Subject: Self-driving disinfection robot

We sell hygiene equipment to hospitals and clinics from a catalogue. We want to add a self-driving robot that disinfects empty rooms with fog and UV-C light, and cleans the air while people are present. Ward staff will fill it, wipe it down and push it aside. We expect to sell 200 a year.

It should fog 1.6 litres an hour of dilute hydrogen peroxide (3 to 8 %) or hypochlorous acid, carry 10 litres, and fog for three hours on a charge. The UV-C light should reach every side of the robot during a stop, both low down, under beds and tables, and above worktops 850 mm high, with 30 microwatts per square centimetre at 1 m. No lamp may burn while somebody is near. The low lamps must be protected while it drives.

Wards are crowded. It must turn within a 600 mm circle, also while it shines, and move off in any direction without turning first. It should do 0.7 m/s in corridors, and stand no higher than 1.2 m when travelling and 1.6 m at work. It meets ramps of 1 in 12, on which it must also stand without power and with full tanks, and door sills of 10 mm.

Empty, it should weigh 60 kg. It must take a push of 150 N where staff take hold of it. With its wheels held, a push of 100 N at its top, from any side, should not tip it over.

Our chargers and spare packs are for 25.6 V, and the whole robot may draw 530 W. The outside must stand daily wiping with the same liquids.

We aim at a works cost of 7,000 euros each and no more than 60,000 euros for all tooling. Processes and suppliers are up to you.

# The design

**What the ward asks of the shape**

Three demands pull against each other: lamps above 850 mm, a travelling height under 1.2 m, and a base that turns within 600 mm yet stands a 100 N push at the top. A fixed mast with lamps above the worktop would be about 1.3 m high and miss the travelling limit. So the upper lamps and the fog head rise on a mast, from 1,061 to 1,407 mm.

The base is 484 mm across its flats. With the screws of its air grilles it turns in about 521 mm, which leaves room for steering errors.

**A heavy foot**

My estimate of the dry mass is 67 kg, or 657 N. The three wheels stand 196 mm from the centre, so the nearest tipping line is only 98 mm away. A push at the raised head lifts a wheel at 657 x 98 / 1,407 = 46 N. Six ball castors at the rim catch the robot there. They clear the floor by 11 mm, so they pass a 10 mm sill by 1 mm, less the loaded rollers' squash, which is still to be measured.

The floor plate is 15 mm steel: about 0.149 m² x 15 mm x 7.85 = 17.5 kg. A 6 mm plate would save 10.5 kg and meet the mass target, but the tipping force falls with the weight, by about a sixth. I keep the weight. Widening the base toward 600 mm would help too, but it would use up the room for steering errors and add more weight. Yet it must be done: 100 N at the raised head asks a lever of 100 x 1,407 / 657 = 214 mm on every side when the robot leans on its castors, which also covers 150 N at the handle. How far wheels and castors must move out within the 600 mm circle is still to be worked out; the castors may stand no more than 11 x 12 = 132 mm ahead of the wheels, or they lift them at the foot of a ramp.

**Wheels for any direction**

Two driven wheels with castors turn on the spot but can't move sideways. Four omni wheels need springs to keep all of them on the floor. Three always touch, so I use three 127 mm omni wheels.

- **Ramp:** the full robot, 77 kg, pulls 63 N on 1 in 12. In the worst direction the wheels share this as 63 / 1.5 x 0.0635 = 2.7 N m before rolling losses. Each motor gives 0.19 N m x 25 x 0.8 = 3.8 N m and is rated at 3.5.
- **Parking:** brakes of 0.12 N m behind 25:1 hold 1.5 x 3 / 0.0635 = 71 N. They must grow to 0.15 N m, which hold 89 N in the weakest direction, but only with the wider stance: straight toward a wheel they hold 1.73 x 3.75 / 0.0635 = 102 N, so a push of over 100 N at the raised head can tip the robot before it rolls.
- **Sill:** a third of the weight, 252 N, at a lever of 34 mm asks 8.6 N m. The peak is 8, so a 10 mm sill needs a run-up.

The wheel's shaft runs in two 6902 bearings in a milled housing, so the gearbox carries hardly any weight. With the load on the outer roller row, the 15 mm shaft sees 252 N x 43.5 mm from the weight alone, about 33 MPa at the outboard bearing.

**Low lamps that turn inside out**

A hinged flap over the low lamps would swing out past the turning circle's 300 mm radius, and leave the lamps in a recess. Instead each flank has a door that revolves about its own middle. Shut, it is part of the skin; after half a turn its tubes face the room, still inside the base's outline.

One 11 W tube gives an estimated 25 microwatts per square centimetre at 1 m, too little, so each door has three. A 4 W worm motor turns it at 45 degrees a second. The axis is upright, so the motor works only against friction and inertia, and its rated 1.5 N m is ample: under 1 kg within 90 mm of the axis, started in 0.1 s, asks less than 0.07 N m. The worm holds the door without a brake.

**Mast and lift**

The mast is an aluminium extrusion with three lamp chambers around a shaded core for air, hoses and wires. Each chamber has one 16 W tube, estimated at 35 microwatts. The tubes face left, right and back; the robot turns on the spot to light what lies ahead.

A Tr12x3 screw lifts it. A belt would need a brake; this screw's lead angle of about 5 degrees locks in a polymer nut. Raising 60 N takes 60 x 3 / (2 pi x 0.35) = 82 N mm, and the 30 W motor gives about 310 behind its worm. The carriage runs on two 12 mm rods, and 608 bearings carry the screw. Lowered, the head stops 30 mm above the collar to leave room for fingers; two screw heads under it come down to 26 mm. ISO 13854 asks 25 mm for a finger, and a stop 4 mm lower would leave only 22 mm under the screws. A hand needs 100 mm; it relies on the lift's limit of 135 N, to be tested. Safety edges in the collar stop the lift if a finger is in a lamp slot.

**Liquid low, fog high**

Ten litres behind the filling hatch would be easy to plumb. But moving 8 kg from there into the base, about 440 mm lower, drops the full robot's centre of mass by 46 mm. So 8 litres lie in the base and 2 in a reservoir at the hatch, joined by a 13 mm hose.

Fog made in the base would need a flexible duct of about 30 mm bore up the moving mast, for 18 m³/h at 7 m/s. The liquid, 27 ml a minute, needs only 4 mm hoses. So the fog is made in the head: four ultrasonic atomisers of 400 ml/h sit in a small bath whose level a standpipe sets. A fan on the mast's foot blows the fog out of nine 10 mm nozzles. Bath and manifold are polypropylene, which stands the liquids and can be welded.

**Skins and frame for 200 a year**

The lower shell is 484 mm wide and 580 mm tall. An injection mould for it would take too much of the tooling budget. Rotational moulding in 4 mm HDPE gives a seamless, peroxide-proof body from a simple mould; it is moulded shut and its openings are routed. Both tanks are made the same way.

Open skins such as skirt, deck, doors and head are thermoformed ASA. Small odd shapes such as hatch, handle and covers are sintered PA12, with no tool at all. The frame is laser-cut aluminium plate on sawn 20 mm profile.

The handle's spigots pass through the shell to the top deck's rear tab. A 150 N push, 34 mm above the fold, gives 6 x 5,100 / (214 x 4²) = 9 MPa there, averaged over the tab's width.

**Power, lines and interlocks**

A 36 Ah pack at 25.6 V slides in through the left flank. The stop button drops a relay that cuts drives, lamps and fog. Each lamp ballast is enabled only through four presence radars and the switch that says its door is open or the mast is up.

Three hoses and two cables to the mast hang in a loop between two slit grommets, long enough for the 346 mm stroke. Each shell has one wiring loom and one plug. Room air enters at the rear corners through filter, plasma cell and fan.

**Building and servicing**

The order is floor plate and wheels, main tank, frame with electrics, lift, reservoir, mast, top deck and doors without their skins. The lower shell is then lowered over the frame, the door skins are bonded on, the hood follows, and the fog head is built last on the mast. Fuses, relay and plugs lie behind a rear cover. A mast tube comes out after the four screws of its bezel. Both tanks drain through a coupling in the skirt. Boards, pumps and wheels need the fog head and the shells off. The doors must be turned open first, as their shut skins hold the lower shell.

**Check against the brief**

- **Fog, 1.6 L/h:** 4 x 400 ml/h, with no margin for what condenses in the head, so it falls short. Stronger atomisers or a fifth are needed; to be tested.
- **Supply, 10 L:** not shown yet; as drawn, about 10.05 L can be filled. With a reservoir of 78 mm it would be 9.8 L; at 87 mm it holds 9 mm x 0.029 m² = 0.26 L more, and a cut corner keeps it clear of the lugs on the hatch's lid. As moulded walls vary, the fill is to be measured.
- **Three hours a charge:** estimated at 3.7 h without lamps; to be tested. That uses 6 L, so a full supply takes two charges.
- **UV-C at 1 m:** to be measured. The front is lit only by turning.
- **Lamp heights:** met; tubes at 319 to 531 mm and from 959 mm up.
- **Low lamps while driving:** met; the shut doors keep them inside the shell.
- **No lamp near people:** interlocks provided; to be tested. The fog relay isn't in their loop yet and must be.
- **Air cleaning:** two cleaners; their effect and the plasma cells' ozone are to be measured.
- **Turning circle:** 521 mm now, also with the doors open; to be checked again with the wider stance.
- **Any direction, 0.7 m/s:** met ahead, with 0.8 m/s over floor that the camera has seen. In other directions it moves off at once, but is held to 0.3 m/s.
- **Heights:** met, 1,061 and 1,407 mm.
- **Ramp:** the brakes hold 71 N against 63 N, a thin margin on an estimated mass; standing and climbing are to be tested.
- **Sill, 10 mm:** only with a run-up and turned 30 degrees; to be tested. From standstill the same sum allows 8 mm.
- **Mass, 60 kg:** missed, about 67 kg.
- **150 N push:** 9 MPa at the deck's tab; the whole path from handle to frame is to be tested. With the wheels held, the robot tips at about 120 N there, so this is missed until the stance is wider.
- **Pushing aside:** a button by the handle opens the brakes; an estimated 30 N then rolls it, to be tested.
- **100 N at the top:** missed with the mast up, about 75 N; about 100 N with it down, to be tested.
- **25.6 V:** met by the pack; the size and plugs of your spare packs are still to be compared.
- **530 W:** lamps 114, wheels 180, fog 132 and about 104 for the rest would be at the limit even without ballast and motor losses, so over it with them. The controller must therefore hold the wheels to 60 W while the lamps burn, which makes 410 W and leaves 120 W for losses and the added fog output; to be measured. With one driver at its 8 A peak on a sill, 205 + 154 + 132 + 104 = 595 W, so the fog must pause there.
- **Wiping:** HDPE, ASA and painted PA12 are chosen for it; collar, tablet stand and dock block are bare PA12. The head ring is bare aluminium, which hypochlorous acid attacks, so it needs a coating. To be tested on samples.
- **Cost and tooling:** not costed; to be done before release. Simple moulds, untooled nylon parts, laser-cut plate and standard tubes serve them.

The main tank's 4 mm wall stands under the reservoir's head of 5.7 kPa and needs a pressure test. Leads with the same plug can be swapped, so the final test works each unit by itself.

The model that follows doesn't have the wider stance, the stronger brakes, the added fog output, the fog relay's interlock or the head ring's coating yet. They and the open tests come before its release. Since weight keeps the robot upright, may it weigh 67 kg or more?

design.py (build123d, millimetres) builds the pieces and their assembly, and ends with product, the parts list, where each made piece names the folder of its shop programs. Part 1 of 5:

FILE: design.py
"""Hospital disinfection robot: three omni wheels, a lifting UV mast with a fog head, two revolving lamp doors. The front faces -y."""
import functools
import math

from build123d import *


# ---- Skin. Every level section is an outline of eight arcs; "size" is its half width across the flats.
CORNER, FLANK = 50, 135  # centres of the corner arcs; the flank arcs' centres lie this far behind the axis
STEP = math.hypot(CORNER + FLANK, CORNER)  # flank radius less corner radius
DRUM = 242
PROFILE, BLENDS = [(DRUM, 60), (DRUM, 243), (188, 349), (165.5, 900)], [40, 400]  # size and height; radii at the two bends
LEAN = math.degrees(math.atan2(PROFILE[2][0] - PROFILE[3][0], PROFILE[3][1] - PROFILE[2][1]))
SHELL_WALL, SHELL_EDGE, SHELL_Z = 4, 7, 80
TRIM_T, TRIM_GAP = 2, 0.2
BAND_Z, BAND_H, BAND_TILT, BAND_SIZE, BAND_Y = 586.5, 18, 23.5, 177, -3
NECK, NECK_Y, NECK_STRETCH, BOTTOM_OPENING = 170, -2, -3, 226  # openings that pass over the frame
SKIRT_FOOT, SKIRT_TOP, SKIRT_WALL, SKIRT_EDGE, SKIRT_OPENING = 229, 241, 3, 6, 198
NOTCH_Z, NOTCH_FOOT, NOTCH_TOP = 33, 76, 64
STRIP_Z, STRIP_H, STRIP_T, STRIP_END, GROOVE_DEPTH, GROOVE_RUN_OUT = 219, 20, 4, 28, 1.5, 50
SONAR_Z, SONAR_GAP, SONAR_PITCH, SONAR_D, SONARS = 159, 16, 87, 10, 6
STRIPE = [(25, 233), (11, 278), (8, 322), (8, 412), (12, 478)]  # half width and height
CAMERA_Z, BEZEL, CAMERA_WINDOW = 489, (72, 32), (66, 26)
BAR_Z, BAR_L, BAR_W = 366, 92, 12
PEG_Z, PEG_D, WIRE_HOLE = (436, 262), 6, 6
TONGUE_W, TONGUE_Z, TONGUE_R = 108, 625, 44
STOP_Z, STOP_D, STATUS_Z, STATUS, STATUS_STEM = 765, 22, 668, (14, 36), 8
KEY_Z, KEY_D, KEY_RUN, REAR_SONAR_RUN = 205, 19, 25, 70  # key switch, room probe and two sonars in the drum's back
RELEASE_AT = (56, 850)  # brake release, in the hood's back under the thumb on the handle
LOUVRE_Z, LOUVRE = range(706, 770, 12), (110, 5)
SERVICE_Z, SERVICE_WAY, SERVICE_COVER, SERVICE_PITCH, COVER_SEAT = 395, (130, 210), (168, 230), (150, 160), 3
BATTERY_WAY, BATTERY_COVER, BATTERY_PITCH = (142, 110), (178, 118), (160, 80)  # in the left flank
HATCH_Y, HATCH_Z, HATCH, HATCH_DEPTH, HATCH_PROUD = -4, 711, (96, 76), 11, 1.4
HATCH_RAIL, HATCH_SWING, LOCK_AT, LOCK_D, LOCK_SEAT = 2.5, 90, (-5, 9), 14, 6
STAY_R, STAY_Y, STAY_T, STAY_LUG, CATCH_GAP = 28, 30, 4, (9, 5), 0.6
CHUTE, CHUTE_MOUTH, CHUTE_WALL = (92, 12, 18), 54, 1.6  # width, fall and reach
HANDLE_W, HANDLE_Y, HANDLE_Z, HANDLE_BAR, HANDLE_ARM, HANDLE_ROOT = 218, 224, 850, (22, 28), 26, 780
HANDLE_X, HANDLE_SCREW_Z, HANDLE_SPIGOT, HANDLE_HOLE, HANDLE_SEAT = 95, 829, 14, 20, 173

# ---- Roof, in the slanted frame ROOF
ROOF_TILT, ROOF_AT = 14, (0, -2, 837.5)
SHOULDER_FOOT, SHOULDER_TOP, SHOULDER_H, SHOULDER_SHIFT, STRETCH, ROOF_WALL = 167, 140, 41, 10, 5, 2.5
SHOULDER_OPENING, DECK_FOOT, DECK_TOP, DECK_H = 128, 137, 135, 14
ROOF_OPENING, ROOF_OPENING_Y = (164, 234), 23
BOSSES, BOSS_D = [(x, y) for x in (-100, 100) for y in (-55, 80)], 14
REST_X, REST_Y, REST_T, REST_BOLT_Y, HOOD_BOLT_Y, HOOD_HOLE, HOOD_WASHER = 104, (-40, 66), 10, (-28, 38), 56, 8, (15, 5.3, 2)
TABLET, TABLET_Y, TABLET_R, STAND_H, TRAY_T, TABLET_T, GLASS_T = (256, 208), -59, 10, 14.5, 4, 5, 3
VESA, TABLET_PORT = 75, 30  # VESA 75
COLLAR_TOP, COLLAR_WALL, COLLAR_PLAY = 934, 5, 1
EDGE, EDGE_LEAD, EDGE_WAY = (48, 5), 2.4, 4.4  # length and height of the safety edges in the collar's rim, and their leads' holes in collar and deck

# ---- Chassis
FLOOR_SIZE, FLOOR_Z, FLOOR_T, FLOOR_CORNER = 228, 13, 15, 1.5
FLOOR_TOP = FLOOR_Z + FLOOR_T
SKIRT_SLOPE = (SKIRT_TOP - SKIRT_FOOT) / (SHELL_Z - FLOOR_TOP)
CASTOR, CASTOR_BALL, CASTOR_Z = (16, 14), 9.5, 11  # M16x1.5; the balls pass over a 10 mm sill and the foot of a 1 in 12 ramp
CASTORS = [(s * x, y) for x, y in ((42, -213), (214, 28), (147, 175)) for s in (-1, 1)]
WHEEL_D, WHEEL_W, WHEEL_R, ROLLER_D, ROLLER_L, ROLLERS = 127, 48, 196, 24, 26, 8  # the rollers' axes lie above a 10 mm sill's edge
HUB_DISC, HUB_L, WHEEL_WELL = (112, 10), 41, (114, 52)
HOUSING_R, HOUSING_L, HOUSING_W, HOUSING_TOP, HOUSING_LIP = 132, 38, 56, 92, 2
HOUSING_PITCH, HOUSING_FOOT_PITCH, HOUSING_FEET, DOWEL_D, DOWEL_DEPTH = 40, 24, (8, 29), 5, 9
DOWEL_HOLE, DOWEL_SLOT, DOWEL_SLOT_DEPTH = DOWEL_D + 0.02, (DOWEL_D + 0.1, 7), 6.5  # in the floor plate: 5 F8, and the slot's width and length
WHEEL_BEARING, SPACER_L, HUB_SPACER_L, SPACER_PLAY = (15, 28, 7), 16, 4, 0.1  # 6902
GEARBOX_PILOT, END_GAP = 2, 0.3
SHAFT_HEAD, SHAFT_END, MOTOR_SHAFT, MOTOR_KEY, KEY = (19, 5), 95, 8, 3, (5, 25)  # DIN 6885 keys
SHAFT_SOCKET, KEY_FLOOR, RELIEF = 14, 4.5, (6.3, 2)
BEARING_R = HOUSING_R + 1 + SHAFT_HEAD[1]
TRAY_PLATE_T, BATTERY, BATTERY_Y, BATTERY_FACE = 5, (380, 134, 102), 29, 5
RAIL, RAIL_L, RAIL_PITCH = 15, 340, 260
SHELF, SHELF_WAY_Y = (112, 190), -96  # the battery tray's tongue under the main tank
TRAY_TOP, BATTERY_END = HOUSING_TOP + TRAY_PLATE_T, RAIL_L / 2 + BATTERY_FACE
BATTERY_Z = TRAY_TOP + BATTERY[2] / 2
DRIVER_R, DRIVER, DRIVER_PITCH = 98, (74, 52, 24), 84
LIDAR_Y, LIDAR_BOLTS = -186, [(-30, 0), (30, 0)]
DROP, DROP_AT, DROP_PITCH, DROP_SLANT, DROP_SLOT = (16, 14, 14), (80, 188), 26, 50, (10, 200, 213)  # beside each wheel and along its axis
DOCK_BOLTS, CONTACT, CONTACT_X, CONTACT_Y, CONTACT_Z, CONTACT_PITCH = [(-66, -207), (66, -207)], (44, 6, 9), 26, -226, 50, 28
FEET, FOOT_D, FOOT_SPIGOT = [(-100, -195), (100, -195), (-211, 55), (211, 55)], 14, (8, 8)
INSERT_D, INSERT_FLANGE, INSERT_BULB, INSERT_THREAD = 7, (11, 1), (12, 1.5), 6  # blind rivet nuts M5, as set
FLANGE_SEAT, INSERT_END = INSERT_FLANGE[1] + 0.05, -SHELL_WALL - 0.15 - INSERT_BULB[1] - INSERT_THREAD
SPILL_AT, SPILL_WAY, SPILL_WAY_D = (-96, -148), (-87, -171), 10

# ---- Frame
POST, POST_CORE, TAP_DEPTH = 20, 4.2, 16  # 20 x 20 slotted profile, slot 6, its ends tapped M5
PLATE_D, PLATE_Z, PLATE_T = 410, 267, 5
PLATE_TOP = PLATE_Z + PLATE_T
MID_SIZE, MID_Z, MID_T = 161, 590, 4
MID_TOP = MID_Z + MID_T
TOP_Z, SHEET, TOP_W, PUMP_Y, PUMP_FOOT, PUMP_END, TAB_Y, TAB_TOP = 804, 4, 250, -52, 722, -70, 135.5, 842
CHASSIS_POSTS = [(s * x, y) for x, y in ((70, -158), (92, -108), (48, 112)) for s in (-1, 1)]
LOWER_POSTS = [(s * x, y) for x, y in ((52, -138), (58, 140)) for s in (-1, 1)]
UPPER_POSTS = [(s * x, y) for x, y in ((88, 17), (98, 110)) for s in (-1, 1)]
PLATE_WAY, DECK_WAY, FRONT_WAY, WAY_R, LINING = (32, 48), (24, 48), (36, 17), 8, 1  # cable ways, and their grommets' wall
PORT_WAY_Y = -158
PLATE_WAYS = [Pos(x, y, PLATE_TOP) * Rot(0, 0, 90) for x, y in ((-148, -3), (148, -3), (0, -114), (-46, 173), (46, 173), (0, PORT_WAY_Y))]
SHELF_WAY_AT = Pos(0, SHELF_WAY_Y, TRAY_TOP)
FRONT_WAY_AT, TOP_WAY_AT = Pos(0, -127, MID_TOP), Pos(0, -22, TOP_Z + SHEET) * Rot(0, 0, 90)
MID_WAYS = [FRONT_WAY_AT, *[Pos(x, 68, MID_TOP) * Rot(0, 0, 90) for x in (-88, 88)]]
LOOM_NOTCH, LOOM_NOTCH_AT = (36, 30), (-26, 162)  # passes the hood's plug
PANEL_W, PANEL_Y, FLANGE, PANEL_BOLTS = 200, -63, 26, [(x, -81) for x in (-84, -28, 28, 84)]
BOARD, BOARD_Z, BOARD_T, BOARD_LIFT = (160, 110), 352, 1.6, 12
BOARD_HOLES = [(x, y) for x in (-75, 0, 75) for y in (-50, 50)]
PLUG_ROWS = {-36: ["right drop", "right air fan", "right cell", "right door", "key", "sonar", "relay", "lift", "drives", "left door", "left cell", "left air fan", "left drop"],
             36: ["power", "lamps", "room probe", "upper switch", "feed pump", "status", "presence", "computer", "return pump", "level", "residue pump", "fog", "supply"],
             -12: ["light strip", *[None] * 11, "lower switch"], 0: [None, "flank radars"], 12: ["light bar", *[None] * 11, "edge"]}
PLUGS = {name: (12 * (k - 6), y) for y, row in PLUG_ROWS.items() for k, name in enumerate(row) if name}
COMPUTER, COMPUTER_Z, COMPUTER_PITCH = (128, 110, 40), 505, 140
BALLAST, BALLAST_X, BALLAST_Z, BALLAST_PITCH = (42, 140, 28), (-46, 0, 46), 495, 152
BACK_PANEL_W, BACK_PANEL_Y, BACK_PANEL_TOP, BACK_PANEL_FOOT, BACK_PANEL_BOLTS = 136, 153.5, 476, 90, [(x, 134) for x in (-34, 0, 34)]
RELAY, RELAY_Z, RELAY_PITCH = (44, 50, 40), 311, 56
FOG_RELAY, FOG_RELAY_AT, FOG_RELAY_PITCH = (30, 30, 28), (-60, 360), 52
FUSES, FUSES_Z, FUSES_PITCH, FUSE_WAYS = (50, 100, 24), 394, (62, 88), 12
LOOM_SOCKET, LOOM_SOCKET_AT, LOOM_PITCH = (40, 16, 20), (34, 464), 52
CAMERA, CAMERA_Y, CAMERA_PITCH, CAMERA_BOLTS = (76, 24, 20), -151, 45, [(-28, -132), (28, -132)]
CAMERA_TILT, CAMERA_RISE, CAMERA_KNEE, CAMERA_FLANGE_Y = 15, 8.5, 20, -124  # it sees the floor from 0.75 m ahead of the wheels
SPEAKER, SPEAKER_Z, SPEAKER_PITCH, SOUND_SLOT = (40, 32, 18), 827, 50, (36, 5)
RADAR, RADAR_PITCH, RADAR_X, RADAR_Y, RADAR_Z = (24, 16, 8), 34, 58, 5, (819, 828, 560)  # heights at the sides, at the back and at the front
FLANK_RADAR, FLANK_RADAR_PITCH, FLANK_RADAR_AT, FLANK_RADAR_TURN = (30, 12, 24), 40, (185, -28), 80  # turned from straight back

# ---- Air cleaners, on lines through the rear corners' centres
AIR_ANGLE, AIR_Z, AIR_AT, AIR_FAN, CELL, FILTER, GRILLE, DUCT = 58, 160, 112, (80, 25, 71.5), (84, 25), (80, 36), (96, 120), 84
SPIGOT_L, GRILLE_PITCH, AIR_BOLTS = 17, 104, [(-18, 94), (18, 94)]

# ---- Lamp doors
PIVOT = (144, 86)
DOOR_ANGLE = math.degrees(math.atan2(PIVOT[1] - CORNER, PIVOT[0] - CORNER))
DOOR_Z, DOOR_TOP, DOOR_KNEE, DOOR_HALF, DOOR_FOOT_HALF, DOOR_R, DOOR_WALL = 281, 570, 400, 60, 68, 18, 3
DOOR_GAP, DOOR_SIDE_GAP, DOOR_FOOT_GAP = 2.5, 3, 6
UNDERCUT, UNDERCUT_LAND = 35, 0.8  # the openings' long edges are bevelled from behind for the doors' sweep
AXLE_D, AXLE_BORE, AXLE_Z, AXLE_TOP, AXLE_FLAT, AXLE_SLOT = 10, 6, 250, 602, 3.9, (5, 26, 470)
AXLE_PLAY, HUB_D, HUB_FLAT, HUB_SCREW_Z = 0.1, 16, 4, 280  # the gearbox's hub has a 10 x 8 double-D bore
BLOCK_W, BLOCK_H, BLOCK_BACK, BLOCK_Z = 34, 18, 9, (285, 548)
BLOCK_SCREW_Z, BLOCK_NUT, BLOCK_NUT_X = 291.5, (7, 3.2), 6
REFLECTOR_T, REFLECTOR_HALF, REFLECTOR_WING, REFLECTOR_PITCH, REFLECTOR_BOLT_Z = 1.5, 39, (7, 7), 26, 13.5
TUBE_D, DOOR_TUBE, MAST_TUBE, TUBE_PLAY, TUBE_PITCH, PIN_PITCH = 16, 212.1, 288.3, 0.8, 27, 4.75  # the longest T5 tubes with G5 caps to IEC 60081
DOOR_HOLDER, DOOR_TUBE_AT, HOLDER_PITCH, HOLDER_THREAD = (22, 23, 15), 14, 14, 8.5
DOOR_GEARBOX, LIFT_GEARBOX = (32, 46, 26, 26, 34), (40, 58, 35, 28, 40)  # width, length, height, screw pitches

# ---- Mast and lift
MAST, MAST_Y, MAST_R, MAST_TOP = (140, 74), 80, 10, 1310
MAST_WALL, MAST_WEB, CHAMBER = 3, 3, (46, 23)
PORTS = [(x, y) for x in (-52, 52) for y in (-28.5, 28.5)]
FACING, SLOT_W, SLOT_Z, SLOT_TOP = (80, 1, 900), 26, 939, 1256
MAST_HOLDER, MAST_HOLDER_PITCH, MAST_TUBE_Z, HOLDER_SCREW = (45, 23, 23), 36, 959, 18
MAST_TUBE_AT, HOLDER_FLOOR, HOLDER_WIRE, BEZEL_GAP = 13, 8, 10, 0.3
MAST_TUBE_TOP = MAST_TUBE_Z + MAST_TUBE + TUBE_PLAY
MAST_WIRE_Z = (MAST_TUBE_Z - HOLDER_WIRE, MAST_TUBE_TOP + HOLDER_WIRE)
COUPLING_Z, COUPLING_SCREWS = 10, [(6, 3.5), (19, 2.5)]  # height and the flat that each bears on
STROKE, LEAD, LIFT_Y = 346, 3, 24
ROD_D, ROD_X, ROD_SEAT, BUSH, BUFFER = 12, 45, 12, (14, 15), (20, 10)
END_BLOCK, END_Z, END_BOLT_X, SWITCH_X, SCREW_BEARING = (136, 30, 18), 334, 60, 28, (8, 22, 7)  # 608
CARRIAGE, CARRIAGE_BOLTS, NUT_D, NUT_PITCH = (120, 32, 80), [(x, y) for x in (-26, 26) for y in (-9, 9)], 22, 32
MAST_FOOT_T = 6
MAST_FOOT_Z = END_Z + BUFFER[1] + STROKE
MAST_Z = MAST_FOOT_Z + MAST_FOOT_T
END_TOP = TOP_Z - END_BLOCK[2]
SWITCH_GAP, SWITCH_BACK = 2.5, 28
FOG_FAN, FOG_FAN_AT = (40, 56, 32), (-19, -13)

# The five lines to the mast hang in a loop between two grommets: each line's diameter, and its x in the mid deck and in the mast foot
LINES = {"feed": (6, 32, 33.5), "fog": (4, 20, 28), "lamps": (4, 8, 23), "drain": (6, -4, 17), "return": (6, -16, 10.5)}
LOOP_WAY, LOOP_WAY_AT, MAST_WAY, MAST_WAY_AT, GROMMET_T, GROMMET_PRESS, GROMMET_GRIP = (64, 16), (8, 134), (37, 16), (22, -13), 6, 0.8, 0.3

# ---- Fog head, from the top of the mast
HEAD_R, BOWL_H, BOWL_R, BOWL_DRAFT, HEAD_WALL, RING_H = 106, 45, 30, 2.4, 2.5, 15
DOME, DOME_BLENDS = [(105.5, 0), (102, 7.5), (69, 32), (46, 37), (0, 37)], [10, 30, 40]
NOZZLES, NOZZLE_R, NOZZLE_D, NOZZLE_TOP, NOZZLE_GAP = 9, 68, 18, 94, 2
NOZZLE_BORE, NOZZLE_THREAD, NOZZLE_RELIEF = 10, 16, (13.8, 2.5)  # M16x1.5
NOZZLE_FLATS = (16, 13, 19)  # across, from and to
RING_BORE, LEDGE_R, DISC_Z, DISC_T, GASKET_T = 100, 96, 46, 6, 1
SPONGE_T, SPONGE_GAP = 2, 1.4  # free and squeezed
MANIFOLD, CHANNEL = (84, 50, 18), (17, 9)
BELL_H, BELL_WALL, BAFFLE = 39, 3, (44, 22)  # the fog chamber, and the bore and lower edge of its splash baffle
MANIFOLD_Z = DISC_Z + DISC_T + GASKET_T
BATH_D, BATH_SPIGOT, BATH_BORE, BATH_Z, BATH_FLOOR = 102, 99, 94, 22, 8
STACK, BATH_BARB_R = (32, 28, 56), 30  # PP pipe 32 x 2
ATOMISERS, ATOMISER_R, ATOMISER, ATOMISER_FLATS, ATOMISER_NOSE, ATOMISER_WELL = 4, 33, (36, 18), 32, 24, (18, 2)  # M24x1.5
WEIR = 26  # over the bath's underside, so that 28 mm of liquid stand on the atomisers' discs
INNER_R, OUTER_R, DOME_BOSS_R, DOME_BOSS_L, DOME_BOSS_SLANT, HEAD_BOSS_D = 57, 78, 61, 19.9, 14, 10
FOG_BOARD, FOG_BOARD_Y, FOG_BOARD_PITCH, BOWL_WAY, DRAIN_R = (84, 32), 70, 74, (72, 38), 90
FOG_PLUGS, ATOMISER_PLUGS = {"supply": (0, 7), "fan": (-10, -7)}, [(26, 7), (26, -7), (-26, -7), (-26, 7)]  # from the board's middle
FOG_BOARD_Z = DISC_Z - BOARD_LIFT - BOARD_T

# ---- Liquid
TANK_PLAN = [(150, -3), (-105, -3), (-105, 20), (-143, 20), (-153, 10), (-153, -52), (-94, -111), (116, -111), (150, -62)]  # 2 litres; its wing reaches the hatch and clears the lid's lugs
DRIP_PLAN = [*TANK_PLAN[:2], (-105, 44), (-160, 44), (-160, -37), (-123, -111), *TANK_PLAN[-2:]]
TANK_H, TANK_R, TANK_EDGE, TANK_WALL = 87, 10, 8, 3
FILLER, FILLER_AT, FILLER_MOUTH, FILLER_SPIGOT = (56, 11), (-128, -9), 50, 28
DRIP_H, DRIP_WALL, DRIP_DRAFT, DRIP_DRAIN, DRIP_DRAIN_D = 26, 2, 3, (-123, -93), 7
STRAP_W, STRAP_T, STRAP_X, STRAP_Y, STRAP_SPAN, STRAP_PITCH = 12, 1.5, 70.5, -57, 122, 144
PAD_L, PAD_T, PAD_GAP = 84, 4, 2.8  # foam under the straps, free and squeezed
PUMP_X, PUMP_Z, PUMP_D, PUMP_PITCH, PUMP_PORTS = (-33, 27, 87), 762, 28, 46, (18, 12)
RETURN_OUTLET, FEED_INLET, RESIDUE_OUTLET = [(x + s * PUMP_PORTS[0] / 2, PUMP_Y - SHEET / 2 - PUMP_PORTS[1]) for x, s in zip(PUMP_X, (-1, -1, 1))]
TANK_PORTS, VENT_AT, PORT_D = [RETURN_OUTLET, RESIDUE_OUTLET], (-14, -85), 10
MAIN_SIZE, MAIN_TOP, MAIN_WALL, MAIN_BACK, MAIN_R = 221, 262, 4, -20, 12  # 8 litres; the lower shell passes over it
SADDLE, MAIN_SLOT, MAIN_STEP, ARCH, COVE = (124, 96), (46, -126), (-42, 203), (168, 131), 6  # it reaches over the battery and the front wheels
POST_TUBE, CORE_DRAFT, MAIN_PARTING, NOTCH_FLARE, ARCH_END = 32, 1, 230, 9, 110
SUCTION_AT, MAIN_VENT_AT, LEVEL_AT = (14, PORT_WAY_Y + 6), (-14, PORT_WAY_Y + 6), (0, PORT_WAY_Y - 5)
SEAL_HOLE, SEAL_FLANGE, SEAL_BEAD, SEAL_PRESS = 14, (17, 1), (15.5, 2.5), 0.4  # the main tank's grommets; free, they are so much wider than the hole and narrower than the stem
SEAL_GRIP, MAIN_PORT_Z = MAIN_WALL + SEAL_FLANGE[1], MAIN_TOP + SEAL_FLANGE[1]
OUTLET_ANGLE, OUTLET_Z, OUTLET_L, OUTLET_SOCKET = 50, 50, 27, (12, 14)  # the drain runs under the battery tray to the skirt's left rear corner
OUTLET_HOSE, OUTLET_BORE, HOSE_NUT = 10, 6.5, (14, 12)  # hose 8 x 10
ELBOW_BACK, ELBOW_D, ELBOW_DROP, ELBOW_REACH, ELBOW_WAY, ELBOW_WAY_X = 146, 11, 12, 22, (66, 22), -7  # back from the corner's centre
MAIN_PAD, MAIN_PAD_AT = (20, 60, 7), (150, -70)
FILL_AT, FILL_WAY, FILL_HOSE, CLAMP_W = (-122, -54), 28, (19, 13), 7
TAIL_SPIGOT, TAIL_COLLAR, TAIL_STEM, TAIL_BORE = 16, (20, 8), (14, 30), 10
BOTTLE, BOTTLE_AT, BOTTLE_PORTS, CUP_PITCH = (50, 110), (128, 34), 16, 24

CABLE_BEND, DOOR_SPLICE, MAST_SPLICE = 3.4, (0, 457, 11), (23, -13, 880)  # bend radius in diameters
HOOD_SPLICE, BACK_SPLICE, SHELL_SPLICE, FRONT_SPLICE = (-70, -130, 780), (-56, 151, 780), (67, 222, 240), (-186, -157, 240)

PRESS, PLASTIC_PRESS = 0.02, 0.15  # interference of bearings and dowels in aluminium, and of what is pushed into plastics
EDGE_BREAK = 0.3  # on cut edges that a hand meets
PITCH = {3: 0.5, 4: 0.7, 5: 0.8, 6: 1, 8: 1.25}
CLEAR = {3: 3.4, 4: 4.5, 5: 5.5, 6: 6.6}
SINK = {3: 6.8, 4: 9.2, 5: 11.4, 6: 13.6}  # countersinks for ISO 10642
THREAD_DEPTH = {3: 5, 4: 9, 5: 12, 6: 11.5}  # blind threads
PILOT, BOSS_PILOT, MANIFOLD_PILOT = {2.9: 2.3, 3.5: 2.8, 4.2: 3.3}, 16, 11  # for tapping screws in plastics, and the holes' depths
MANIFOLD_THREAD, TAPPING_CLEAR = 13.5, 3.8
UP, DOWN = (Align.CENTER, Align.CENTER, Align.MIN), (Align.CENTER, Align.CENTER, Align.MAX)


# ---- Frames and patterns

def facing(point, way, x=None):
    """A place whose z points the given way."""
    return Plane(point, x_dir=x, z_dir=way).location


def upright(point, angle):
    """A plane that looks out level at an angle from +x, with its y upward."""
    way = Vector(1, 0, 0).rotate(Axis.Z, angle)
    return Plane(point, x_dir=(-way.Y, way.X, 0), z_dir=way)


def waist(z):
    return PROFILE[2][0] - (z - PROFILE[2][1]) * math.tan(math.radians(LEAN))


def on_waist(angle, z, across=0):
    """A place on the upper body's skin, looking out of it."""
    return upright((0, 0, z), angle).location * Pos(across, 0, waist(z)) * Rot(-LEAN, 0, 0)


def polar(r, angles):
    """Points round the head's axis, from the front."""
    return [(r * math.sin(math.radians(a)), -r * math.cos(math.radians(a))) for a in angles]


def square(pitch, other=None):
    return [(x * pitch / 2, y * (other or pitch) / 2) for x in (-1, 1) for y in (-1, 1)]


def pair(pitch, upward=False):
    return [(0, s * pitch / 2) if upward else (s * pitch / 2, 0) for s in (-1, 1)]


def places(frames, points, z=0, flip=False):
    """Each point in each frame at a height; flipped, its z points down."""
    return [f * Pos(x, y, z) * Rot(180 * flip, 0, 0) for f in (frames if isinstance(frames, list) else [frames]) for x, y in points]


def along(frames, *heights):
    return [f * Pos(0, 0, z) for f in frames for z in heights]


def rim(size, stretch=0):
    """The body's outline; stretch makes it that much longer toward front and back."""
    r, cy = size + FLANK - STEP, CORNER + stretch
    behind = (cy ** 2 + CORNER ** 2 - (STEP - FLANK) ** 2) / (2 * (STEP - FLANK - CORNER))
    centre = Vector(CORNER, cy)
    a, b = centre + Vector(CORNER + behind, cy).normalized() * r, centre + Vector(CORNER, CORNER + FLANK).normalized() * r
    middle = centre + Vector(1, 1).normalized() * r
    with BuildLine() as line:
        for s in (1, -1):
            ThreePointArc((s * a.X, -a.Y), (s * size, 0), (s * a.X, a.Y))
            ThreePointArc((-b.X, s * b.Y), (0, s * (size + stretch)), (b.X, s * b.Y))
            for t in (1, -1):
                ThreePointArc(*[(s * p.X, t * p.Y) for p in (a, middle, b)])
    return Wire(line.edges())


def plan(size, stretch=0):
    face = Face(rim(size, stretch))
    return face if face.normal_at().Z > 0 else -face


def on_drum(run, z):
    """A plane that looks out of the drum, so far round it from the front."""
    half = math.asin(CORNER / STEP)
    over = abs(run) - half * (DRUM + FLANK)
    angle = abs(run) / (DRUM + FLANK) if over < 0 else half + over / (DRUM + FLANK - STEP)
    centre, r = (Vector(0, FLANK, z), DRUM + FLANK) if over < 0 else (Vector(math.copysign(CORNER, run), -CORNER, z), DRUM + FLANK - STEP)
    return upright(centre, math.copysign(math.degrees(angle), run) - 90).offset(r)


WORLD = Location()
ROOF = Pos(ROOF_AT) * Rot(ROOF_TILT, 0, 0)
BAND, BAND_TOP = [Plane(Pos(0, 0, z) * Rot(BAND_TILT, 0, 0)) for z in (BAND_Z, BAND_Z + BAND_H)]
FRONT, BACK, RIGHT, LEFT = [upright((0, 0, 0), a) for a in (-90, 90, 180, 0)]
WHEEL_ANGLES = (90, 210, 330)
WHEELS = [upright((0, 0, WHEEL_D / 2), a).location for a in WHEEL_ANGLES]
SPOKES = [Rot(0, 0, a - 90) for a in WHEEL_ANGLES]  # floor frames, +y along each wheel's axis
DRIVERS = [f * Pos(0, -DRIVER_R, FLOOR_TOP) for f in SPOKES]
DOORS = [upright((s * PIVOT[0], PIVOT[1], 0), 90 - s * (90 - DOOR_ANGLE)) for s in (-1, 1)]  # right, left
AIRS = [upright((s * CORNER, CORNER, AIR_Z), 90 - s * (90 - AIR_ANGLE)) for s in (-1, 1)]
SONAR_PLACES = ([on_drum((k - (SONARS - 1) / 2) * SONAR_PITCH, SONAR_Z).location for k in range(SONARS)]
                + [Rot(0, 0, 180) * on_drum(s * REAR_SONAR_RUN, SONAR_Z).location for s in (-1, 1)])
KEY_PLACE, PROBE_PLACE = [Rot(0, 0, 180) * on_drum(s * KEY_RUN, KEY_Z).location for s in (-1, 1)]
HATCH_AT = on_waist(180, HATCH_Z, -HATCH_Y)
HINGE_AT = (-HATCH[0] / 2 + HATCH_RAIL + 3.5, -3.8)  # across and depth
HEAD = Pos(0, MAST_Y, MAST_TOP)
LAMP_FACES = [upright((x, y, 0), a) for x, y, a in ((-MAST[0] / 2, 0, 180), (MAST[0] / 2, 0, 0), (0, MAST[1] / 2, 90))]
EDGES = [face.location * Pos(0, COLLAR_TOP - EDGE[1], COLLAR_PLAY + COLLAR_WALL / 2) * Rot(-90, 0, 0) for face in LAMP_FACES]  # z up, from the mast's axis
NOZZLE_ANGLES = [k * 360 / NOZZLES for k in range(NOZZLES)]
NOZZLE_POINTS, ATOMISER_POINTS = polar(NOZZLE_R, NOZZLE_ANGLES), polar(ATOMISER_R, [(k + 0.5) * 360 / ATOMISERS for k in range(ATOMISERS)])
MANIFOLD_BOLTS, DOME_ANGLES = polar(OUTER_R, [a + 180 / NOZZLES for a in NOZZLE_ANGLES]), (60, 180, 300)
HEAD_BOLTS, DOME_BOLTS = polar(INNER_R, (20, 140, 220, 340)), polar(DOME_BOSS_R, DOME_ANGLES)
FOG_BOARD_BOLTS, BARBS = [(x, FOG_BOARD_Y) for x, _ in pair(FOG_BOARD_PITCH)], [(BATH_BARB_R, 0), (-BATH_BARB_R, 0), (0, -DRAIN_R)]  # feed, overflow, gutter
HOUSING_BOLTS = [(x, HOUSING_R + r) for x, _ in pair(HOUSING_FOOT_PITCH) for r in HOUSING_FEET]
HOUSING_DOWELS = [(x, HOUSING_R + HOUSING_L / 2) for x, _ in pair(HOUSING_PITCH)]
DOWEL_HOLES, DOWEL_SLOTS = [places(SPOKES, [dowel]) for dowel in HOUSING_DOWELS]
TRAY_BOLTS = [(x, HOUSING_R + HOUSING_FEET[1]) for x, _ in pair(HOUSING_PITCH)]
RAILS = [Pos(0, BATTERY_Y + s * (BATTERY[1] - RAIL) / 2, TRAY_TOP) for s in (-1, 1)]
DROP_PLACES = places(SPOKES, [(s * DROP_AT[0], DROP_AT[1]) for s in (-1, 1)], FLOOR_TOP)
DOOR_MOTORS = [Pos(s * PIVOT[0], PIVOT[1], PLATE_Z) for s in (-1, 1)]
LIFT_MOTOR = Pos(0, LIFT_Y, PLATE_Z)
LIFT_BOLTS = [(x, LIFT_Y) for x, _ in pair(2 * END_BOLT_X)]
PANEL_FRONT, PANEL_BACK = upright((0, PANEL_Y - SHEET / 2, 0), -90).location, upright((0, PANEL_Y + SHEET / 2, 0), 90).location
BOARD_AT, COMPUTER_AT = PANEL_FRONT * Pos(0, BOARD_Z, 0), PANEL_FRONT * Pos(0, COMPUTER_Z, 0)
BALLASTS = [PANEL_BACK * Pos(x, BALLAST_Z, 0) for x in BALLAST_X]
FOG_RELAY_PLACE = PANEL_BACK * Pos(FOG_RELAY_AT)
PANEL_TAPS = places(COMPUTER_AT, square(COMPUTER_PITCH, 80)) + places(BALLASTS, pair(BALLAST_PITCH, True)) + places(FOG_RELAY_PLACE, pair(FOG_RELAY_PITCH, True))
BACK_PANEL_AT = upright((0, BACK_PANEL_Y + SHEET / 2, 0), 90).location
RELAY_PLACE, FUSES_PLACE = BACK_PANEL_AT * Pos(0, RELAY_Z, 0), BACK_PANEL_AT * Pos(0, FUSES_Z, 0)
LOOM_SOCKETS = places(BACK_PANEL_AT, [(s * LOOM_SOCKET_AT[0], LOOM_SOCKET_AT[1]) for s in (1, -1)])  # for the hood and for the lower shell
BACK_PANEL_TAPS = places(RELAY_PLACE, pair(RELAY_PITCH)) + places(FUSES_PLACE, square(*FUSES_PITCH)) + places(LOOM_SOCKETS, pair(LOOM_PITCH))
PUMPS = [upright((x, PUMP_Y - SHEET / 2, PUMP_Z), -90).location for x in PUMP_X]
SPEAKER_PLACE = upright((0, TAB_Y + SHEET / 2, SPEAKER_Z), 90).location
RESTS = [Pos(x, 0, 0) for x in (-REST_X, REST_X)]
REST_BOLTS, HOOD_BOLTS = [(0, y) for y in REST_BOLT_Y], [(x, HOOD_BOLT_Y) for x in (-REST_X, REST_X)]
RADARS = [*[upright((s * (REST_X + REST_T / 2), RADAR_Y, RADAR_Z[0]), 90 - 90 * s).location for s in (-1, 1)], upright((RADAR_X, TAB_Y + SHEET / 2, RADAR_Z[1]), 90).location]
FLANK_RADARS = [Pos(s * FLANK_RADAR_AT[0], FLANK_RADAR_AT[1], PLATE_TOP) * Rot(0, 0, -s * FLANK_RADAR_TURN) for s in (-1, 1)]
CAMERA_AT = Pos(0, CAMERA_Y, CAMERA_Z + CAMERA_RISE) * Rot(CAMERA_TILT, 0, 0) * FRONT.location
TANK_AT = Pos(0, 0, MID_TOP + DRIP_WALL)
ELBOW_AT = Pos(CORNER, CORNER, TRAY_TOP) * Rot(0, 0, OUTLET_ANGLE) * Pos(-ELBOW_BACK, 0) * Rot(180, 0, 0)  # under the main tank, x along the drain
MAIN_PORTS = [*places(WORLD, [SUCTION_AT, MAIN_VENT_AT, LEVEL_AT], MAIN_TOP), ELBOW_AT]
OUTLET_AT = (upright((CORNER, CORNER, OUTLET_Z), OUTLET_ANGLE).offset(SKIRT_FOOT + (OUTLET_Z - FLOOR_TOP) * SKIRT_SLOPE + FLANK - STEP).location
             * Rot(math.degrees(math.atan(SKIRT_SLOPE)), 0, 0))
STRAPS = [Pos(x, STRAP_Y, MID_TOP) for x in (-STRAP_X, STRAP_X)]
DOOR_TUBE_Z = (BLOCK_Z[0] + BLOCK_Z[1] + BLOCK_H - DOOR_TUBE - TUBE_PLAY) / 2
DOOR_HOLDERS = [Pos(k * TUBE_PITCH, DOOR_TUBE_Z + end * (DOOR_TUBE + TUBE_PLAY), -BLOCK_BACK - REFLECTOR_T) * Rot(0, 180, 180 * end)
                for k in (-1, 0, 1) for end in (0, 1)]
REFLECTOR_BOLTS = [(x, z + REFLECTOR_BOLT_Z) for z in BLOCK_Z for x, _ in pair(REFLECTOR_PITCH)]

# Centre lines of the bent sheets, as y and z
PANEL_LINE = [(PANEL_Y - FLANGE, PLATE_TOP + SHEET / 2), (PANEL_Y, PLATE_TOP + SHEET / 2), (PANEL_Y, MID_Z - SHEET / 2), (PANEL_Y - FLANGE, MID_Z - SHEET / 2)]
BACK_PANEL_LINE = [(BACK_PANEL_Y - FLANGE, PLATE_TOP + SHEET / 2), (BACK_PANEL_Y, PLATE_TOP + SHEET / 2), (BACK_PANEL_Y, BACK_PANEL_TOP)]
TOP_LINE = [(PUMP_Y, PUMP_FOOT), (PUMP_Y, TOP_Z + SHEET / 2), (TAB_Y, TOP_Z + SHEET / 2), (TAB_Y, TAB_TOP)]
CAMERA_LEG = [tuple((CAMERA_AT * Pos(0, up, -SHEET / 2)).position)[1:] for up in (-CAMERA[1] / 2, CAMERA_KNEE)]
CAMERA_LINE = [*CAMERA_LEG, (CAMERA_LEG[1][0], MID_Z - SHEET / 2), (CAMERA_FLANGE_Y, MID_Z - SHEET / 2)]
FRONT_RADAR = FRONT.location * Pos(0, RADAR_Z[2], SHEET / 2 - CAMERA_LEG[1][0])
AIR_LINE = [(AIR_AT + SHEET / 2, -46), (AIR_AT + SHEET / 2, PLATE_Z - AIR_Z - SHEET / 2), (AIR_AT - FLANGE, PLATE_Z - AIR_Z - SHEET / 2)]
STRAP_HALF = [(STRAP_PITCH / 2 + 7, STRAP_T / 2), (STRAP_SPAN / 2, STRAP_T / 2), (STRAP_SPAN / 2, DRIP_WALL + TANK_H + PAD_GAP + STRAP_T / 2)]
STRAP_LINE = [(-y, z) for y, z in STRAP_HALF] + STRAP_HALF[::-1]
REFLECTOR_LINE = [(s * (REFLECTOR_HALF + 2 + w * REFLECTOR_WING[0]), REFLECTOR_T / 2 + w * REFLECTOR_WING[1]) for s, w in ((-1, 1), (-1, 0), (1, 0), (1, 1))]


# ---- Features

def pin(d, z0, z1, mode=Mode.ADD):
    """A round along z, at the builder's current places."""
    with Locations((0, 0, z0)):
        Cylinder(d / 2, z1 - z0, align=UP, mode=mode)


def hole(d, z0, z1):
    pin(d, z0, z1, Mode.SUBTRACT)


def slab(width, depth, z0, z1, mode=Mode.ADD):
    with Locations((0, 0, z0)):
        Box(width, depth, z1 - z0, align=UP, mode=mode)


def tapped(d, depth=None):
    """A blind thread down from z = 0, with its deeper core hole."""
    depth = depth or THREAD_DEPTH[d]
    hole(d, -depth, 0)
    hole(d - PITCH[d], -depth - 3 * PITCH[d], 0)


def sunk(d, depth, clear=None):
    """A countersunk screw's hole, down from z = 0."""
    CounterSinkHole((clear or CLEAR[d]) / 2, SINK[d] / 2, depth, counter_sink_angle=90)


def circles(d, points, mode=Mode.SUBTRACT):
    with Locations(*[(p.position.X, p.position.Y) if isinstance(p, Location) else p for p in points]):
        Circle(d / 2, mode=mode)


def rounded(size, r, at=(0, 0)):
    with BuildSketch() as sketch:
        with Locations(at):
            RectangleRounded(*size, r)
    return sketch.sketch


def stadium(size, at=(0, 0)):
    with BuildSketch() as sketch:
        with Locations(at):
            SlotOverall(max(size), min(size), rotation=90 * (size[1] > size[0]))
    return sketch.sketch


def prism(sketch, z0, z1, place=WORLD):
    """A sketch drawn out between two heights of a place."""
    place = place.location if isinstance(place, Plane) else place
    return Part([place * Pos(0, 0, z0) * Solid.extrude(face, (0, 0, z1 - z0)) for face in sketch.faces()])


def turned(*points):
    """A solid of revolution through points of radius and height."""
    with BuildPart() as part:
        with BuildSketch(Plane.XZ):
            Polygon(*points, align=None)
        revolve(axis=Axis.Z)
    return part.part


def sleeve(outside, inside, length):
    return turned((inside / 2, 0), (outside / 2, 0), (outside / 2, length), (inside / 2, length))


def beside(points, by):
    """A polyline moved to its left."""
    normals = [(Vector(b) - Vector(a)).normalized().rotate(Axis.Z, 90) for a, b in zip(points, points[1:])]
    mitres = [(m + k) / (1 + m.dot(k)) for m, k in zip(normals[:1] + normals, normals + normals[-1:])]
    return [tuple(Vector(p) + m * by)[:2] for p, m in zip(points, mitres)]


def blended(points, radii, by=0):
    """A polyline with rounded corners, moved to its left."""
    turns = [(Vector(b) - Vector(a)).cross(Vector(c) - Vector(b)).Z for a, b, c in zip(points, points[1:], points[2:])]
    with BuildLine() as line:
        FilletPolyline(*beside(points, by), radius=[r - math.copysign(1, t) * by for r, t in zip(radii, turns)])
    return line.wire()


def strip(points, radii, left, right):
    """The section between two lines that run beside a rounded polyline."""
    with BuildSketch() as sketch:
        with BuildLine():
            add([blended(points, radii, left), blended(points, radii, right)])
            for end in (0, -1):
                Line(beside(points, left)[end], beside(points, right)[end])
        make_face()
    return sketch.sketch


def bent(line, thickness, width):
    """A sheet bent along a centre line in y and z, with an inside radius of one thickness."""
    return prism(strip(line, [1.5 * thickness] * (len(line) - 2), thickness / 2, -thickness / 2), -width / 2, width / 2, Plane.YZ)


@functools.cache
def hull(inset=0):
    """The solid inside the skin, or inside a face so far under it: the profile turned about each arc's centre."""
    profile, half, faces = blended(PROFILE, BLENDS, inset), math.degrees(math.asin(CORNER / STEP)), []
    for quarter in (0, 90, 180, 270):
        for centre, more, start, sweep_by in (((-FLANK, 0), FLANK, -half, 2 * half), ((CORNER, CORNER), FLANK - STEP, half, 90 - 2 * half)):
            place = Rot(0, 0, quarter) * Pos(centre) * Rot(0, 0, start)
            faces += [Face.revolve(place * Pos(more, 0, 0) * Rot(90, 0, 0) * edge, sweep_by, Axis(place.position, (0, 0, 1))) for edge in profile.edges()]
    solid = Solid(Shell(faces + [Pos(0, 0, end.Y) * plan(end.X) for end in (profile @ 0, profile @ 1)]))
    return solid.fix() if solid.volume > 0 else Solid(solid.wrapped.Reversed())


def skin(outer, inner, region):
    """What lies of a region between two depths under the skin."""
    return Part(((hull(outer) & region) - hull(inner)).solids())

# ---- Shells: seamless peroxide-proof polyethylene, moulded shut and then routed

@functools.cache
def moulding(upper, inset=0):
    """The closed body of the lower or the upper shell, or the room in it."""
    below, above = (BAND_TOP, Plane(ROOF)) if upper else (Plane.XY.offset(SHELL_Z), BAND)
    with BuildPart() as body:
        add(hull(inset))
        split(bisect_by=below.offset(inset), keep=Keep.TOP)
        split(bisect_by=above.offset(-inset), keep=Keep.BOTTOM)
        fillet([e for f in body.faces().filter_by(GeomType.PLANE) for e in f.edges()], SHELL_EDGE - inset)
    return body.part


def door_outline(gap=0, side=0, foot=0):
    half = [(DOOR_FOOT_HALF - foot, DOOR_Z + gap), (DOOR_HALF - side, DOOR_KNEE), (DOOR_HALF - side, DOOR_TOP - gap)]
    with BuildSketch() as sketch:
        Polygon(*half, *[(-x, z) for x, z in half[::-1]], align=None)
        fillet([v for v in sketch.vertices() if abs(v.Y - DOOR_KNEE) > 1], DOOR_R - gap)
        fillet([v for v in sketch.vertices() if abs(v.Y - DOOR_KNEE) < 1], 400)
    return sketch.sketch


def bottom_opening():
    with BuildSketch() as sketch:
        add(plan(BOTTOM_OPENING))
        for x, y in FEET:
            with Locations(Pos(x, y) * Rot(0, 0, math.degrees(math.atan2(y, x))) * Pos(16, 0)):
                RectangleRounded(54, 36, 10, mode=Mode.SUBTRACT)
        fillet([v for v in sketch.vertices() if any(17 < math.dist((v.X, v.Y), f) < 32 for f in FEET) and rim(BOTTOM_OPENING).distance_to(v) < 0.01], 6)
    return sketch.sketch


def groove_ends():
    """The centres of the arcs in which the light strip's groove runs out."""
    reach = DRUM + FLANK - GROOVE_DEPTH + GROOVE_RUN_OUT
    angle = math.asin(STRIP_END / (DRUM + FLANK))
    return [(s * (reach * math.cos(angle) - FLANK), reach * math.sin(angle)) for s in (-1, 1)]


def groove(inset=0):
    """The light strip's moulded groove, or the bead that it makes inside the wall."""
    (x, y), _ = groove_ends()
    with BuildSketch() as sketch:
        Polygon((x, y), (x * STRIP_END / y / 2, STRIP_END / 2), (-x * STRIP_END / y / 2, STRIP_END / 2), (-x, y), (-x, -300), (x, -300), align=None)
        add(plan(DRUM - GROOVE_DEPTH - inset), mode=Mode.SUBTRACT)
        circles(2 * (GROOVE_RUN_OUT + inset) - 0.02, groove_ends(), Mode.ADD)
    half, floor = STRIP_H / 2 + 1.5 * inset, DRUM - GROOVE_DEPTH - inset
    with BuildPart() as body:
        add(prism(sketch.sketch, STRIP_Z - half, STRIP_Z + half))
        for s in (-1, 1) if inset else ():  # the bead's flanks slope
            loft([Pos(0, 0, STRIP_Z + s * (half - down)) * plan(floor + out) for down, out in ((1.6 * inset, -1), (0, GROOVE_DEPTH + 1))], ruled=True, mode=Mode.SUBTRACT)
    return body.part


@functools.cache
def lower_moulding(inset=0):
    return moulding(False, inset) - groove(inset)


def air_inlet():
    return rounded((DUCT + 0.6, DUCT + 0.6), 5)


def service_way():
    return rounded(SERVICE_WAY, 12, (0, SERVICE_Z))


def battery_way():
    return rounded(BATTERY_WAY, 4, (BATTERY_Y, BATTERY_Z))


def on_skin(view, points):
    """Places square to the skin, where it is seen at these points of a view."""
    hits = [max(hull().find_intersection_points(Axis(view.from_local_coords(p), view.z_dir)), key=lambda hit: hit[0].dot(view.z_dir)) for p in points]
    return [facing(point, normal * math.copysign(1, normal.dot(view.z_dir))) for point, normal in hits]


def undercut_edge(door, side):
    """The plane from which a long edge of a door's opening is bevelled, and in it the points of that edge where its land ends, curve by curve from the foot up."""
    plane = Plane(door.location * Rot(0, -side * UNDERCUT, 0))
    curves = sorted((e for e in door_outline(0.5).edges() if side * e.center().X > DOOR_HALF / 2), key=lambda e: e.center().Y)
    runs = [sorted((e @ (k / 6) for k in range(7)), key=lambda p: p.Y) for e in curves]
    return plane, [[plane.to_local_coords(place.position - door.z_dir * UNDERCUT_LAND) for place in on_skin(door, run)] for run in runs]


def undercut_outline(runs, side):
    foot, top = runs[0][0], runs[-1][-1]
    with BuildSketch() as sketch:
        with BuildLine():
            for run in runs:
                Spline(*[(p.X, p.Y) for p in run])
            Polyline((top.X, top.Y), (side * DOOR_HALF / 2, top.Y), (side * DOOR_HALF / 2, foot.Y), (foot.X, foot.Y))
        make_face()
    return sketch.sketch


@functools.cache
def service_bolts():
    return on_skin(BACK, [(x, SERVICE_Z + z) for x, z in square(*SERVICE_PITCH)])


@functools.cache
def battery_cover_bolts():
    return on_skin(LEFT, [(BATTERY_Y + y, BATTERY_Z + z) for y, z in square(*BATTERY_PITCH)])


@functools.cache
def release_place():
    return on_skin(BACK, [RELEASE_AT])[0]


GRILLE_AT = DRUM + FLANK - STEP  # from the corner's centre to the skin
GRILLE_BOLTS = places([air.location for air in AIRS], pair(GRILLE_PITCH, True), GRILLE_AT)


def cover_bolts():
    return service_bolts() + battery_cover_bolts() + GRILLE_BOLTS


def make_lower_shell():
    with BuildPart() as shell:
        add(lower_moulding())
        add(lower_moulding(SHELL_WALL), mode=Mode.SUBTRACT)
        cuts = [neck(BAND, -12, 2, neck_plan()),
                prism(bottom_opening(), SHELL_Z - 1, SHELL_Z + 10),
                prism(stadium(CAMERA_WINDOW, (0, CAMERA_Z)), 160, 200, FRONT),
                prism(service_way(), 160, 240, BACK),
                prism(battery_way(), 200, 250, LEFT),
                *[prism(door_outline(), -10, 90, door) for door in DOORS],
                *[prism(air_inlet(), 160, 200, air) for air in AIRS]]
        for door in DOORS:
            for side in (-1, 1):
                plane, runs = undercut_edge(door, side)
                cuts.append(prism(undercut_outline(runs, side), -45, 25, plane))
        for cut in cuts:
            add(cut, mode=Mode.SUBTRACT)
        with Locations(*places(SONAR_PLACES, pair(SONAR_GAP, True))):
            hole(SONAR_D, -6, 1)
        with Locations(*places(FRONT.location, [(0, z) for z in (*PEG_Z, BAR_Z, STRIP_Z)])):
            hole(PEG_D, 160, 250)
        with Locations(KEY_PLACE, PROBE_PLACE):
            hole(KEY_D, -6, 1)
        with Locations(*places(WORLD, FEET, SHELL_Z)):
            hole(INSERT_D, -1, 5)
        with Locations(*cover_bolts()):
            hole(INSERT_D, -5, 1)
    return shell.part


def cover_boss():
    """A screw's seat, hollow for the rivet nut's flange, at the builder's current places."""
    pin(INSERT_FLANGE[0] + 4, FLANGE_SEAT, COVER_SEAT)
    hole(INSERT_FLANGE[0] + 0.8, -1, FLANGE_SEAT)
    hole(CLEAR[5], 0, COVER_SEAT)


def make_cover(outline, view, bolts):
    with BuildPart() as cover:
        add(skin(-TRIM_T - TRIM_GAP, -TRIM_GAP, prism(outline, 150, 260, view)))
        with Locations(*bolts):
            cover_boss()
    return cover.part


def make_service_cover():
    """Right behind it lie the fuses, the stop relay and the plugs of both shells, wherever the mast stands."""
    return make_cover(rounded(SERVICE_COVER, 16, (0, SERVICE_Z)), BACK, service_bolts())


def make_battery_cover():
    return make_cover(rounded(BATTERY_COVER, 8, (BATTERY_Y, BATTERY_Z)), LEFT, battery_cover_bolts())


def neck_plan(inset=0):
    return Pos(0, NECK_Y) * plan(NECK - inset, NECK_STRETCH)


def neck(plane, low, high, outline):
    """An upright body at the band, between two heights over one of its planes."""
    with BuildPart() as part:
        add(prism(outline, 480, 720))
        split(bisect_by=plane.offset(low), keep=Keep.TOP)
        split(bisect_by=plane.offset(high), keep=Keep.BOTTOM)
    return part.part


def roof_opening():
    return rounded(ROOF_OPENING, 20, (0, ROOF_OPENING_Y))


def hatch_hole():
    return rounded(HATCH, 7, (-HATCH_Y, HATCH_Z - 0.1))


def back_slots():
    """The louvres, and three slots before the speaker."""
    return [stadium(LOUVRE, (0, z)) for z in LOUVRE_Z] + [stadium(SOUND_SLOT, (0, SPEAKER_Z + k * 2 * SOUND_SLOT[1])) for k in (-1, 0, 1)]


def make_upper_shell():
    with BuildPart() as shell:
        add(moulding(True))
        add(moulding(True, SHELL_WALL), mode=Mode.SUBTRACT)
        cuts = [neck(BAND_TOP, -2, 7, neck_plan()),
                prism(roof_opening(), 780, 900),
                prism(hatch_hole(), 150, 190, RIGHT),
                *[prism(slot, 150, 190, BACK) for slot in back_slots()]]
        for cut in cuts:
            add(cut, mode=Mode.SUBTRACT)
        with Locations(*places(BACK.location, [(x, HANDLE_SCREW_Z) for x in (-HANDLE_X, HANDLE_X)])):
            hole(HANDLE_HOLE, 135, 175)
        for z, d in ((STOP_Z, STOP_D), (STATUS_Z, STATUS_STEM)):
            with Locations(on_waist(-90, z)):
                hole(d, -6, 1)
        with Locations(release_place()):
            hole(KEY_D, -6, 1)
        with Locations(*places(ROOF, BOSSES)):
            hole(CLEAR[4], -6, 1)
        with Locations(*places(ROOF, HOOD_BOLTS)):
            hole(HOOD_HOLE, -6, 1)
    return shell.part


def make_band():
    """A rubber T profile between the shells; its inner lip enters both."""
    with BuildPart() as band:
        add(neck(BAND, 0, BAND_H * math.cos(math.radians(BAND_TILT)), Pos(0, BAND_Y) * plan(BAND_SIZE)))
        add(neck(BAND, -5, BAND_H * math.cos(math.radians(BAND_TILT)) + 5, neck_plan(0.3)))
        add(prism(neck_plan(2.3), 480, 720), mode=Mode.SUBTRACT)
    return band.part


def skirt_body(inset=0, top=SHELL_Z):
    with BuildPart() as body:
        loft([Pos(0, 0, z) * plan(SKIRT_FOOT + (z - FLOOR_TOP) * SKIRT_SLOPE - inset * math.hypot(1, SKIRT_SLOPE)) for z in (FLOOR_TOP + inset, top)], ruled=True)
        fillet(body.faces().sort_by(Axis.Z)[0].edges(), SKIRT_EDGE - inset)
    return body.part


def wheel_wells(further=0):
    with BuildSketch() as sketch:
        with Locations(*places(SPOKES, [(0, WHEEL_R + further / 2)])):
            RectangleRounded(WHEEL_WELL[0], WHEEL_WELL[1] + further, 10)
    return sketch.sketch


def skirt_opening():
    with BuildSketch() as sketch:
        add(plan(SKIRT_OPENING))
        add(wheel_wells())
        add(rounded((2 * NOTCH_FOOT - 2, 40), 4, (0, -195)))
        with Locations(*[Pos(0, 0, -FLOOR_TOP) * p for p in DROP_PLACES]):
            with Locations((0, -6)):
                RectangleRounded(DROP_PITCH + 24, DROP[1] + 16, 4)
            RectangleRounded(DROP_SLOT[0], 2 * (DROP_SLOT[2] - DROP_AT[1]), 4)
    return sketch.sketch


def notch_outline(play=0):
    with BuildSketch() as sketch:
        top = SHELL_Z + 20
        half = NOTCH_FOOT + (NOTCH_TOP - NOTCH_FOOT) * (top - NOTCH_Z) / (SHELL_Z - NOTCH_Z)
        Polygon((play - NOTCH_FOOT, NOTCH_Z + play), (NOTCH_FOOT - play, NOTCH_Z + play), (half - play, top), (play - half, top), align=None)
        fillet(sketch.vertices(), 4)
    return sketch.sketch


def make_skirt():
    with BuildPart() as skirt:
        add(skirt_body())
        add(skirt_body(SKIRT_WALL, SHELL_Z + 1), mode=Mode.SUBTRACT)
        add(prism(skirt_opening(), FLOOR_TOP - 1, FLOOR_TOP + 4), mode=Mode.SUBTRACT)
        add(prism(notch_outline(), 205, 250, FRONT), mode=Mode.SUBTRACT)
        with Locations(*places(WORLD, FEET, FLOOR_TOP)):
            hole(FOOT_SPIGOT[0] + 1, -1, 4)
        with Locations(OUTLET_AT):
            hole(KEY_D, -SKIRT_WALL - 1, 1)
    return skirt.part


def make_dock_block():
    """Fills the skirt's notch: the lidar looks through its slit."""
    with BuildPart() as block:
        add(skirt_body(2, SHELL_Z - 0.5) & prism(notch_outline(0.4), 200, 250, FRONT))
        add(skirt_body(4.5), mode=Mode.SUBTRACT)
        add(skirt_body(3) & prism(rounded((2 * DOCK_BOLTS[1][0], 14), 2, (0, CONTACT_Z)), -CONTACT_Y - 4, 250, FRONT))
        with Locations(*DOCK_BOLTS):
            slab(15, 14, FLOOR_TOP, FLOOR_TOP + 4)
            with Locations((0, -5.5, 0)):
                slab(15, 3, FLOOR_TOP, CONTACT_Z + 7)
            with Locations((0, -11, 0)):
                slab(12, 9, NOTCH_Z + 1, CONTACT_Z + 7)
            for x in (-7.5, 4.5):  # gussets, for the knock of docking
                add(prism(Face(Wire.make_polygon([(-4, FLOOR_TOP + 4), (7, FLOOR_TOP + 4), (-4, CONTACT_Z + 7)])), x, x + 3, Plane.YZ))
            hole(CLEAR[4], FLOOR_TOP, FLOOR_TOP + 4)
        add(prism(stadium((116, 11), (0, 67)), 200, 250, FRONT), mode=Mode.SUBTRACT)
        with Locations(*places(FRONT.location, [(s * CONTACT_X, CONTACT_Z) for s in (-1, 1)], -CONTACT_Y)):
            slab(CONTACT[0] + 0.4, CONTACT[1] + 0.4, 0, 20, Mode.SUBTRACT)
            with Locations(*pair(CONTACT_PITCH)):
                hole(CLEAR[3], -5, 0)
    return block.part


def make_contact():
    with BuildPart() as contact:
        slab(CONTACT[0], CONTACT[1], 0, CONTACT[2])
        with Locations(*places(WORLD, pair(CONTACT_PITCH), flip=True)):
            tapped(3)
    return contact.part


def make_light_strip():
    """Silicone LED strip, squeezed into the drum's groove."""
    with BuildPart() as lamp:
        add(prism(plan(DRUM - GROOVE_DEPTH + STRIP_T), STRIP_Z - STRIP_H / 2 - 0.3, STRIP_Z + STRIP_H / 2 + 0.3))
        add(prism(plan(DRUM - GROOVE_DEPTH + 0.05), 200, 240), mode=Mode.SUBTRACT)
        add(prism(rounded((600, STRIP_H + 0.8), STRIP_H / 2, (STRIP_END - 300, STRIP_Z)), -260, 260, Plane.YZ), mode=Mode.INTERSECT)
    return lamp.part


def barbed_peg(d, z0, z1):
    """A split peg that points down from z1, with a barb under z0."""
    with Locations((0, 0, z0)):
        Cone(d / 2 - 0.5, d / 2 + 0.35, 4, align=DOWN)
    pin(d - 0.2, z0, z1)
    slab(3, d + 2, z0 - 4, z1 - 1.5, Mode.SUBTRACT)


def depth_at(z, inset):
    """How far ahead of the axis the front centre line lies."""
    return -min(p.Y for p, _ in hull(inset).find_intersection_points(Axis((0, 0, z), (0, -1, 0))))


def make_stripe():
    """The dark stripe down the front, with the camera's bezel and a bed for the light bar."""
    with BuildSketch() as outline:
        with BuildLine():
            for s in (-1, 1):
                Spline(*[(s * x, z) for x, z in STRIPE])
            for x, z in (STRIPE[0], STRIPE[-1]):
                Line((-x, z), (x, z))
        make_face()
    with BuildPart() as stripe:
        add(skin(-TRIM_T - TRIM_GAP, -TRIM_GAP, prism(outline.sketch, 150, 260, FRONT)))
        add(skin(-6, -TRIM_GAP, prism(stadium(BEZEL, (0, CAMERA_Z)), 150, 260, FRONT)))
        add(prism(stadium((CAMERA_WINDOW[0] - 4, CAMERA_WINDOW[1] - 4), (0, CAMERA_Z)), 150, 260, FRONT), mode=Mode.SUBTRACT)
        add(skin(-5, -1.2, prism(rounded((BAR_W + 0.3, BAR_L + 0.3), 2, (0, BAR_Z)), 150, 260, FRONT)), mode=Mode.SUBTRACT)
        with Locations(FRONT.location * Pos(0, BAR_Z, 0)):
            hole(WIRE_HOLE, 150, 260)
        for z in PEG_Z:
            with Locations(FRONT.location * Pos(0, z, 0)):
                barbed_peg(PEG_D, depth_at(z + PEG_D / 2 + 0.6, SHELL_WALL) - 0.5, depth_at(z + PEG_D / 2, -TRIM_T))
    return stripe.part


def make_light_bar():
    with BuildPart() as bar:
        add(skin(-3.2, -1.3, prism(rounded((BAR_W, BAR_L), 2, (0, BAR_Z)), 150, 260, FRONT)))
    return bar.part
